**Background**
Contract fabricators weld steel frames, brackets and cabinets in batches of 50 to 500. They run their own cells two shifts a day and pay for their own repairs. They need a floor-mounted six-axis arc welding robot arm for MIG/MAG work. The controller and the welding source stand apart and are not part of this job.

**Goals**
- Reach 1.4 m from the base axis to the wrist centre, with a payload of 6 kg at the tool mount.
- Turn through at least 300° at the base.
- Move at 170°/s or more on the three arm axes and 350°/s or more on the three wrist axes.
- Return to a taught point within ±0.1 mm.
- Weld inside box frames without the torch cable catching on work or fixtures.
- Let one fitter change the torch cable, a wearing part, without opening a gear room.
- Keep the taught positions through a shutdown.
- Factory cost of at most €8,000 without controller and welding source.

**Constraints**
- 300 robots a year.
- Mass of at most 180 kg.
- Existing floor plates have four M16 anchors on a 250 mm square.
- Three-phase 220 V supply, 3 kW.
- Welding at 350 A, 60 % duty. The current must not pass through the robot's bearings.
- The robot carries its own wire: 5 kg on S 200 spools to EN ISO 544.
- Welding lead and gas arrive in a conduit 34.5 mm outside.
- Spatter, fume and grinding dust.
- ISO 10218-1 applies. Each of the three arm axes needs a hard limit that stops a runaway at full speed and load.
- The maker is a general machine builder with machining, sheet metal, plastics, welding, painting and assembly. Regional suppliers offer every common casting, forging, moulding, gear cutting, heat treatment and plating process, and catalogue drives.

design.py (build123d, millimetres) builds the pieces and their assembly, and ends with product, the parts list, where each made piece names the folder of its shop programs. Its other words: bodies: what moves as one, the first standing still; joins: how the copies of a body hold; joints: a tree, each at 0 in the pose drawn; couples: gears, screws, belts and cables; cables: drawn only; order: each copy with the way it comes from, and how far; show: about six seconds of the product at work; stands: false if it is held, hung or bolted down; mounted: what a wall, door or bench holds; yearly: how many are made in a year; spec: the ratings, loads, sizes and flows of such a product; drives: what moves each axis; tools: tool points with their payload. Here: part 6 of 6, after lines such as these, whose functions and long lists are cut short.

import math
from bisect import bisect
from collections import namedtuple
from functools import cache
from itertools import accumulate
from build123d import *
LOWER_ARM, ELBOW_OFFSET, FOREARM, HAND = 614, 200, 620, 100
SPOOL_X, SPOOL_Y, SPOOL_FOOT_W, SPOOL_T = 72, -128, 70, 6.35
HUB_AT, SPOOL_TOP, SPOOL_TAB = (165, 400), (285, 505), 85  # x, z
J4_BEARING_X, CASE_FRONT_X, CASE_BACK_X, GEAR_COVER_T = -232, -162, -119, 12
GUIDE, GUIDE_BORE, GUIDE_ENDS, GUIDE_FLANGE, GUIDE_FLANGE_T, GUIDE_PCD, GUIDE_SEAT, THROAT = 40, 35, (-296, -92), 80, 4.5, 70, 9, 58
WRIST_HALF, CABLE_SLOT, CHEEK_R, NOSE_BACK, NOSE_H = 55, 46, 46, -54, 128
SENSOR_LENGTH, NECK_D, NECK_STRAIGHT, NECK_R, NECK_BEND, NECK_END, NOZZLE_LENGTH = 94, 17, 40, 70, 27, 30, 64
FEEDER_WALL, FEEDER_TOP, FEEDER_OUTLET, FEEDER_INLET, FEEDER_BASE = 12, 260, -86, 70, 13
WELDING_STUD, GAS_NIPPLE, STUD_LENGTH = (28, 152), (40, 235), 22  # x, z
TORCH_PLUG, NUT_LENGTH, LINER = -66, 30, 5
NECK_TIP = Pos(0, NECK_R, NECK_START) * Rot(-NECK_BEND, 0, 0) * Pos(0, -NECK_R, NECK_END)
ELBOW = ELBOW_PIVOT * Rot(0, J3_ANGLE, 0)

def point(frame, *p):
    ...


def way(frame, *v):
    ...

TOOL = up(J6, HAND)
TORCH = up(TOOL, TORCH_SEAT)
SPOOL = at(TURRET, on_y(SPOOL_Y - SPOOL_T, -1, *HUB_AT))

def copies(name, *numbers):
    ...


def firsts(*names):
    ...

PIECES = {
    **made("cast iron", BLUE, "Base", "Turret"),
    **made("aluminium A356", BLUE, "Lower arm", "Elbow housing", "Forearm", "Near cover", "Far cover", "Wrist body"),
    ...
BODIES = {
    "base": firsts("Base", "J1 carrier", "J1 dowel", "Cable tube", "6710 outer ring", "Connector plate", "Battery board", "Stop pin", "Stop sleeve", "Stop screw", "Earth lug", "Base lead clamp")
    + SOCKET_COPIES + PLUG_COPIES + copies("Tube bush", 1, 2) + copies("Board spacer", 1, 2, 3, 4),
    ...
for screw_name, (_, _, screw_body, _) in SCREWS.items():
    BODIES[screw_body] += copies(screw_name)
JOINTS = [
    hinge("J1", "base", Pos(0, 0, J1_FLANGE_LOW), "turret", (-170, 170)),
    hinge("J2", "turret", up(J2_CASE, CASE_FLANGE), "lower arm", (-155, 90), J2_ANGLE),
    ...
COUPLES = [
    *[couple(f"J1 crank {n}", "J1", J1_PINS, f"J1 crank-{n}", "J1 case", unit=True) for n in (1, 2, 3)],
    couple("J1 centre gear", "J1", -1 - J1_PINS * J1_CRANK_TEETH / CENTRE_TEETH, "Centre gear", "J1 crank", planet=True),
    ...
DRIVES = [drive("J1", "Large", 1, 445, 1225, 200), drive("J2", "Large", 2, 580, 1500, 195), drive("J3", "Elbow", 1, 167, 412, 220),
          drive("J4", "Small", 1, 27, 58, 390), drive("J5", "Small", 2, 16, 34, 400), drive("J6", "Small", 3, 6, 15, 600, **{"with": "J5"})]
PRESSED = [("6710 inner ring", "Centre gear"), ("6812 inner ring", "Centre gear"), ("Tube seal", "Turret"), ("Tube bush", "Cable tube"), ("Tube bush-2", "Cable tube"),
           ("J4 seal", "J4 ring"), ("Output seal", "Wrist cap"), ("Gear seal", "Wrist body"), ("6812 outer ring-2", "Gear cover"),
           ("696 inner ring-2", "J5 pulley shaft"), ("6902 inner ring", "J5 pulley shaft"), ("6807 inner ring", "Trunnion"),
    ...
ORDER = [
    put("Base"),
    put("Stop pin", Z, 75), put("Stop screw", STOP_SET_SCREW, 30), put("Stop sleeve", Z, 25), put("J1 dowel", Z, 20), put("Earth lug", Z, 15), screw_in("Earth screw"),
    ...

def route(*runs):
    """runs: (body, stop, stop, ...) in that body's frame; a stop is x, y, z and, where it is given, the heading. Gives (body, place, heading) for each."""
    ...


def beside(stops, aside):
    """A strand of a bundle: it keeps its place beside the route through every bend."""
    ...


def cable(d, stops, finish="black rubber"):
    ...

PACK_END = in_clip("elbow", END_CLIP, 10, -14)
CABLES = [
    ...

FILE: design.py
    cable(10, beside(route(("elbow", PACK_END[1])), Vector(way(ELBOW, 0, 0, 1)) * 9) + route(("elbow", (24, 136, 188, 0.6, -0.6, 0.6), (GAS_NIPPLE[0], 36 + STUD_LENGTH, GAS_NIPPLE[1], 0, -1, 0)))),
    # Torch cable, a wearing part; its bow between the prongs is the slack for J5, and it bends tighter than three diameters where J5 passes about 90 degrees
    cable(22, route(("elbow", *((x, 0, ELBOW_OFFSET, -1, 0, 0) for x in (FEEDER_OUTLET, CASE_BACK_X))),
                    ("forearm", (GUIDE_ENDS[0], 0, 0, -1, 0, 0), (-400, 0, -3, -1, 0, 0), (-472, 0, 2, -1, 0, 0.3), (-552, 0, 42, -1, 0, 0.1), (-612, 0, 22, -1, 0, -0.75)),
                    ("wrist", (NOSE_BACK, 0, 0, -1, 0, 0)), ("flange", (0, 0, TORCH_PLUG, 0, 0, 1)))),
]

product = {
    "name": "Six-axis arc welding robot",
    "yearly": 300,
    "pieces": PIECES,
    "bodies": BODIES,
    "joins": [[*firsts(*pair), "press"] for pair in PRESSED] + [[tie, "Guide tube-1", "tie"] for tie in copies("Cable tie", 1, 2)],
    "joints": JOINTS,
    "couples": COUPLES,
    "drives": DRIVES,
    "tools": [{"on": "Tool flange-1", "at": point(TOOL, 0, 0, 0), "payload_kg": 6}],
    "cables": CABLES,
    "order": ORDER,
    "show": [{"move": {"J1": 35, "J2": 12, "J3": 14, "J4": 40, "J5": -30, "J6": -100}, "seconds": 1.3},
             {"move": {"J1": 24, "J2": -14, "J3": -10, "J4": 25, "J5": -22, "J6": -110}, "seconds": 1.1},
             {"move": {"J1": 8, "J2": -10, "J3": -16, "J4": 8, "J5": -20, "J6": -35}, "seconds": 0.9, "steady": True},
             {"move": {"J1": -8, "J2": -10, "J3": -16, "J4": -8, "J5": -20, "J6": 35}, "seconds": 0.9, "steady": True},
             {"move": {"J1": -24, "J2": -14, "J3": -10, "J4": -25, "J5": -22, "J6": 110}, "seconds": 0.9, "steady": True},
             {"move": {"J1": 0, "J2": 0, "J3": 0, "J4": 0, "J5": 0, "J6": 0}, "seconds": 1.3}],
    "stands": False,  # four M16 anchors hold it
    "mounted": ["Base-1"],
    "spec": {"grams": 158000, "volts": 220, "watts": 3000,
             # The payload and a full 5 kg spool at three times their weight, and a hand on the feeder and on the spool's arm
             "loads": [{"on": "Tool flange-1", "newtons": 180, "way": [0, 0, -1], "at": point(TOOL, 0, 0, 0)}, {"on": "Spool hub-1", "newtons": 150, "way": [0, 0, -1], "at": point(SPOOL, 0, 0, 40)},
                       {"on": "Feeder frame-1", "newtons": 200, "way": [0, 0, -1], "at": point(ELBOW, -10, 24, FEEDER_TOP)},
                       {"on": "Spool arm-1", "newtons": 200, "way": [0, 1, 0], "at": [SPOOL_TOP[0], SPOOL_Y, SPOOL_TOP[1]]}],
             "flows": [{"of": "shielding gas", "bar": 0.1, "in": point(TORCH, 0, 0, TORCH_PLUG + 3), "out": point(TORCH * NECK_TIP, 0, 0, NOZZLE_LENGTH + 11), "bore": 2}]},
}
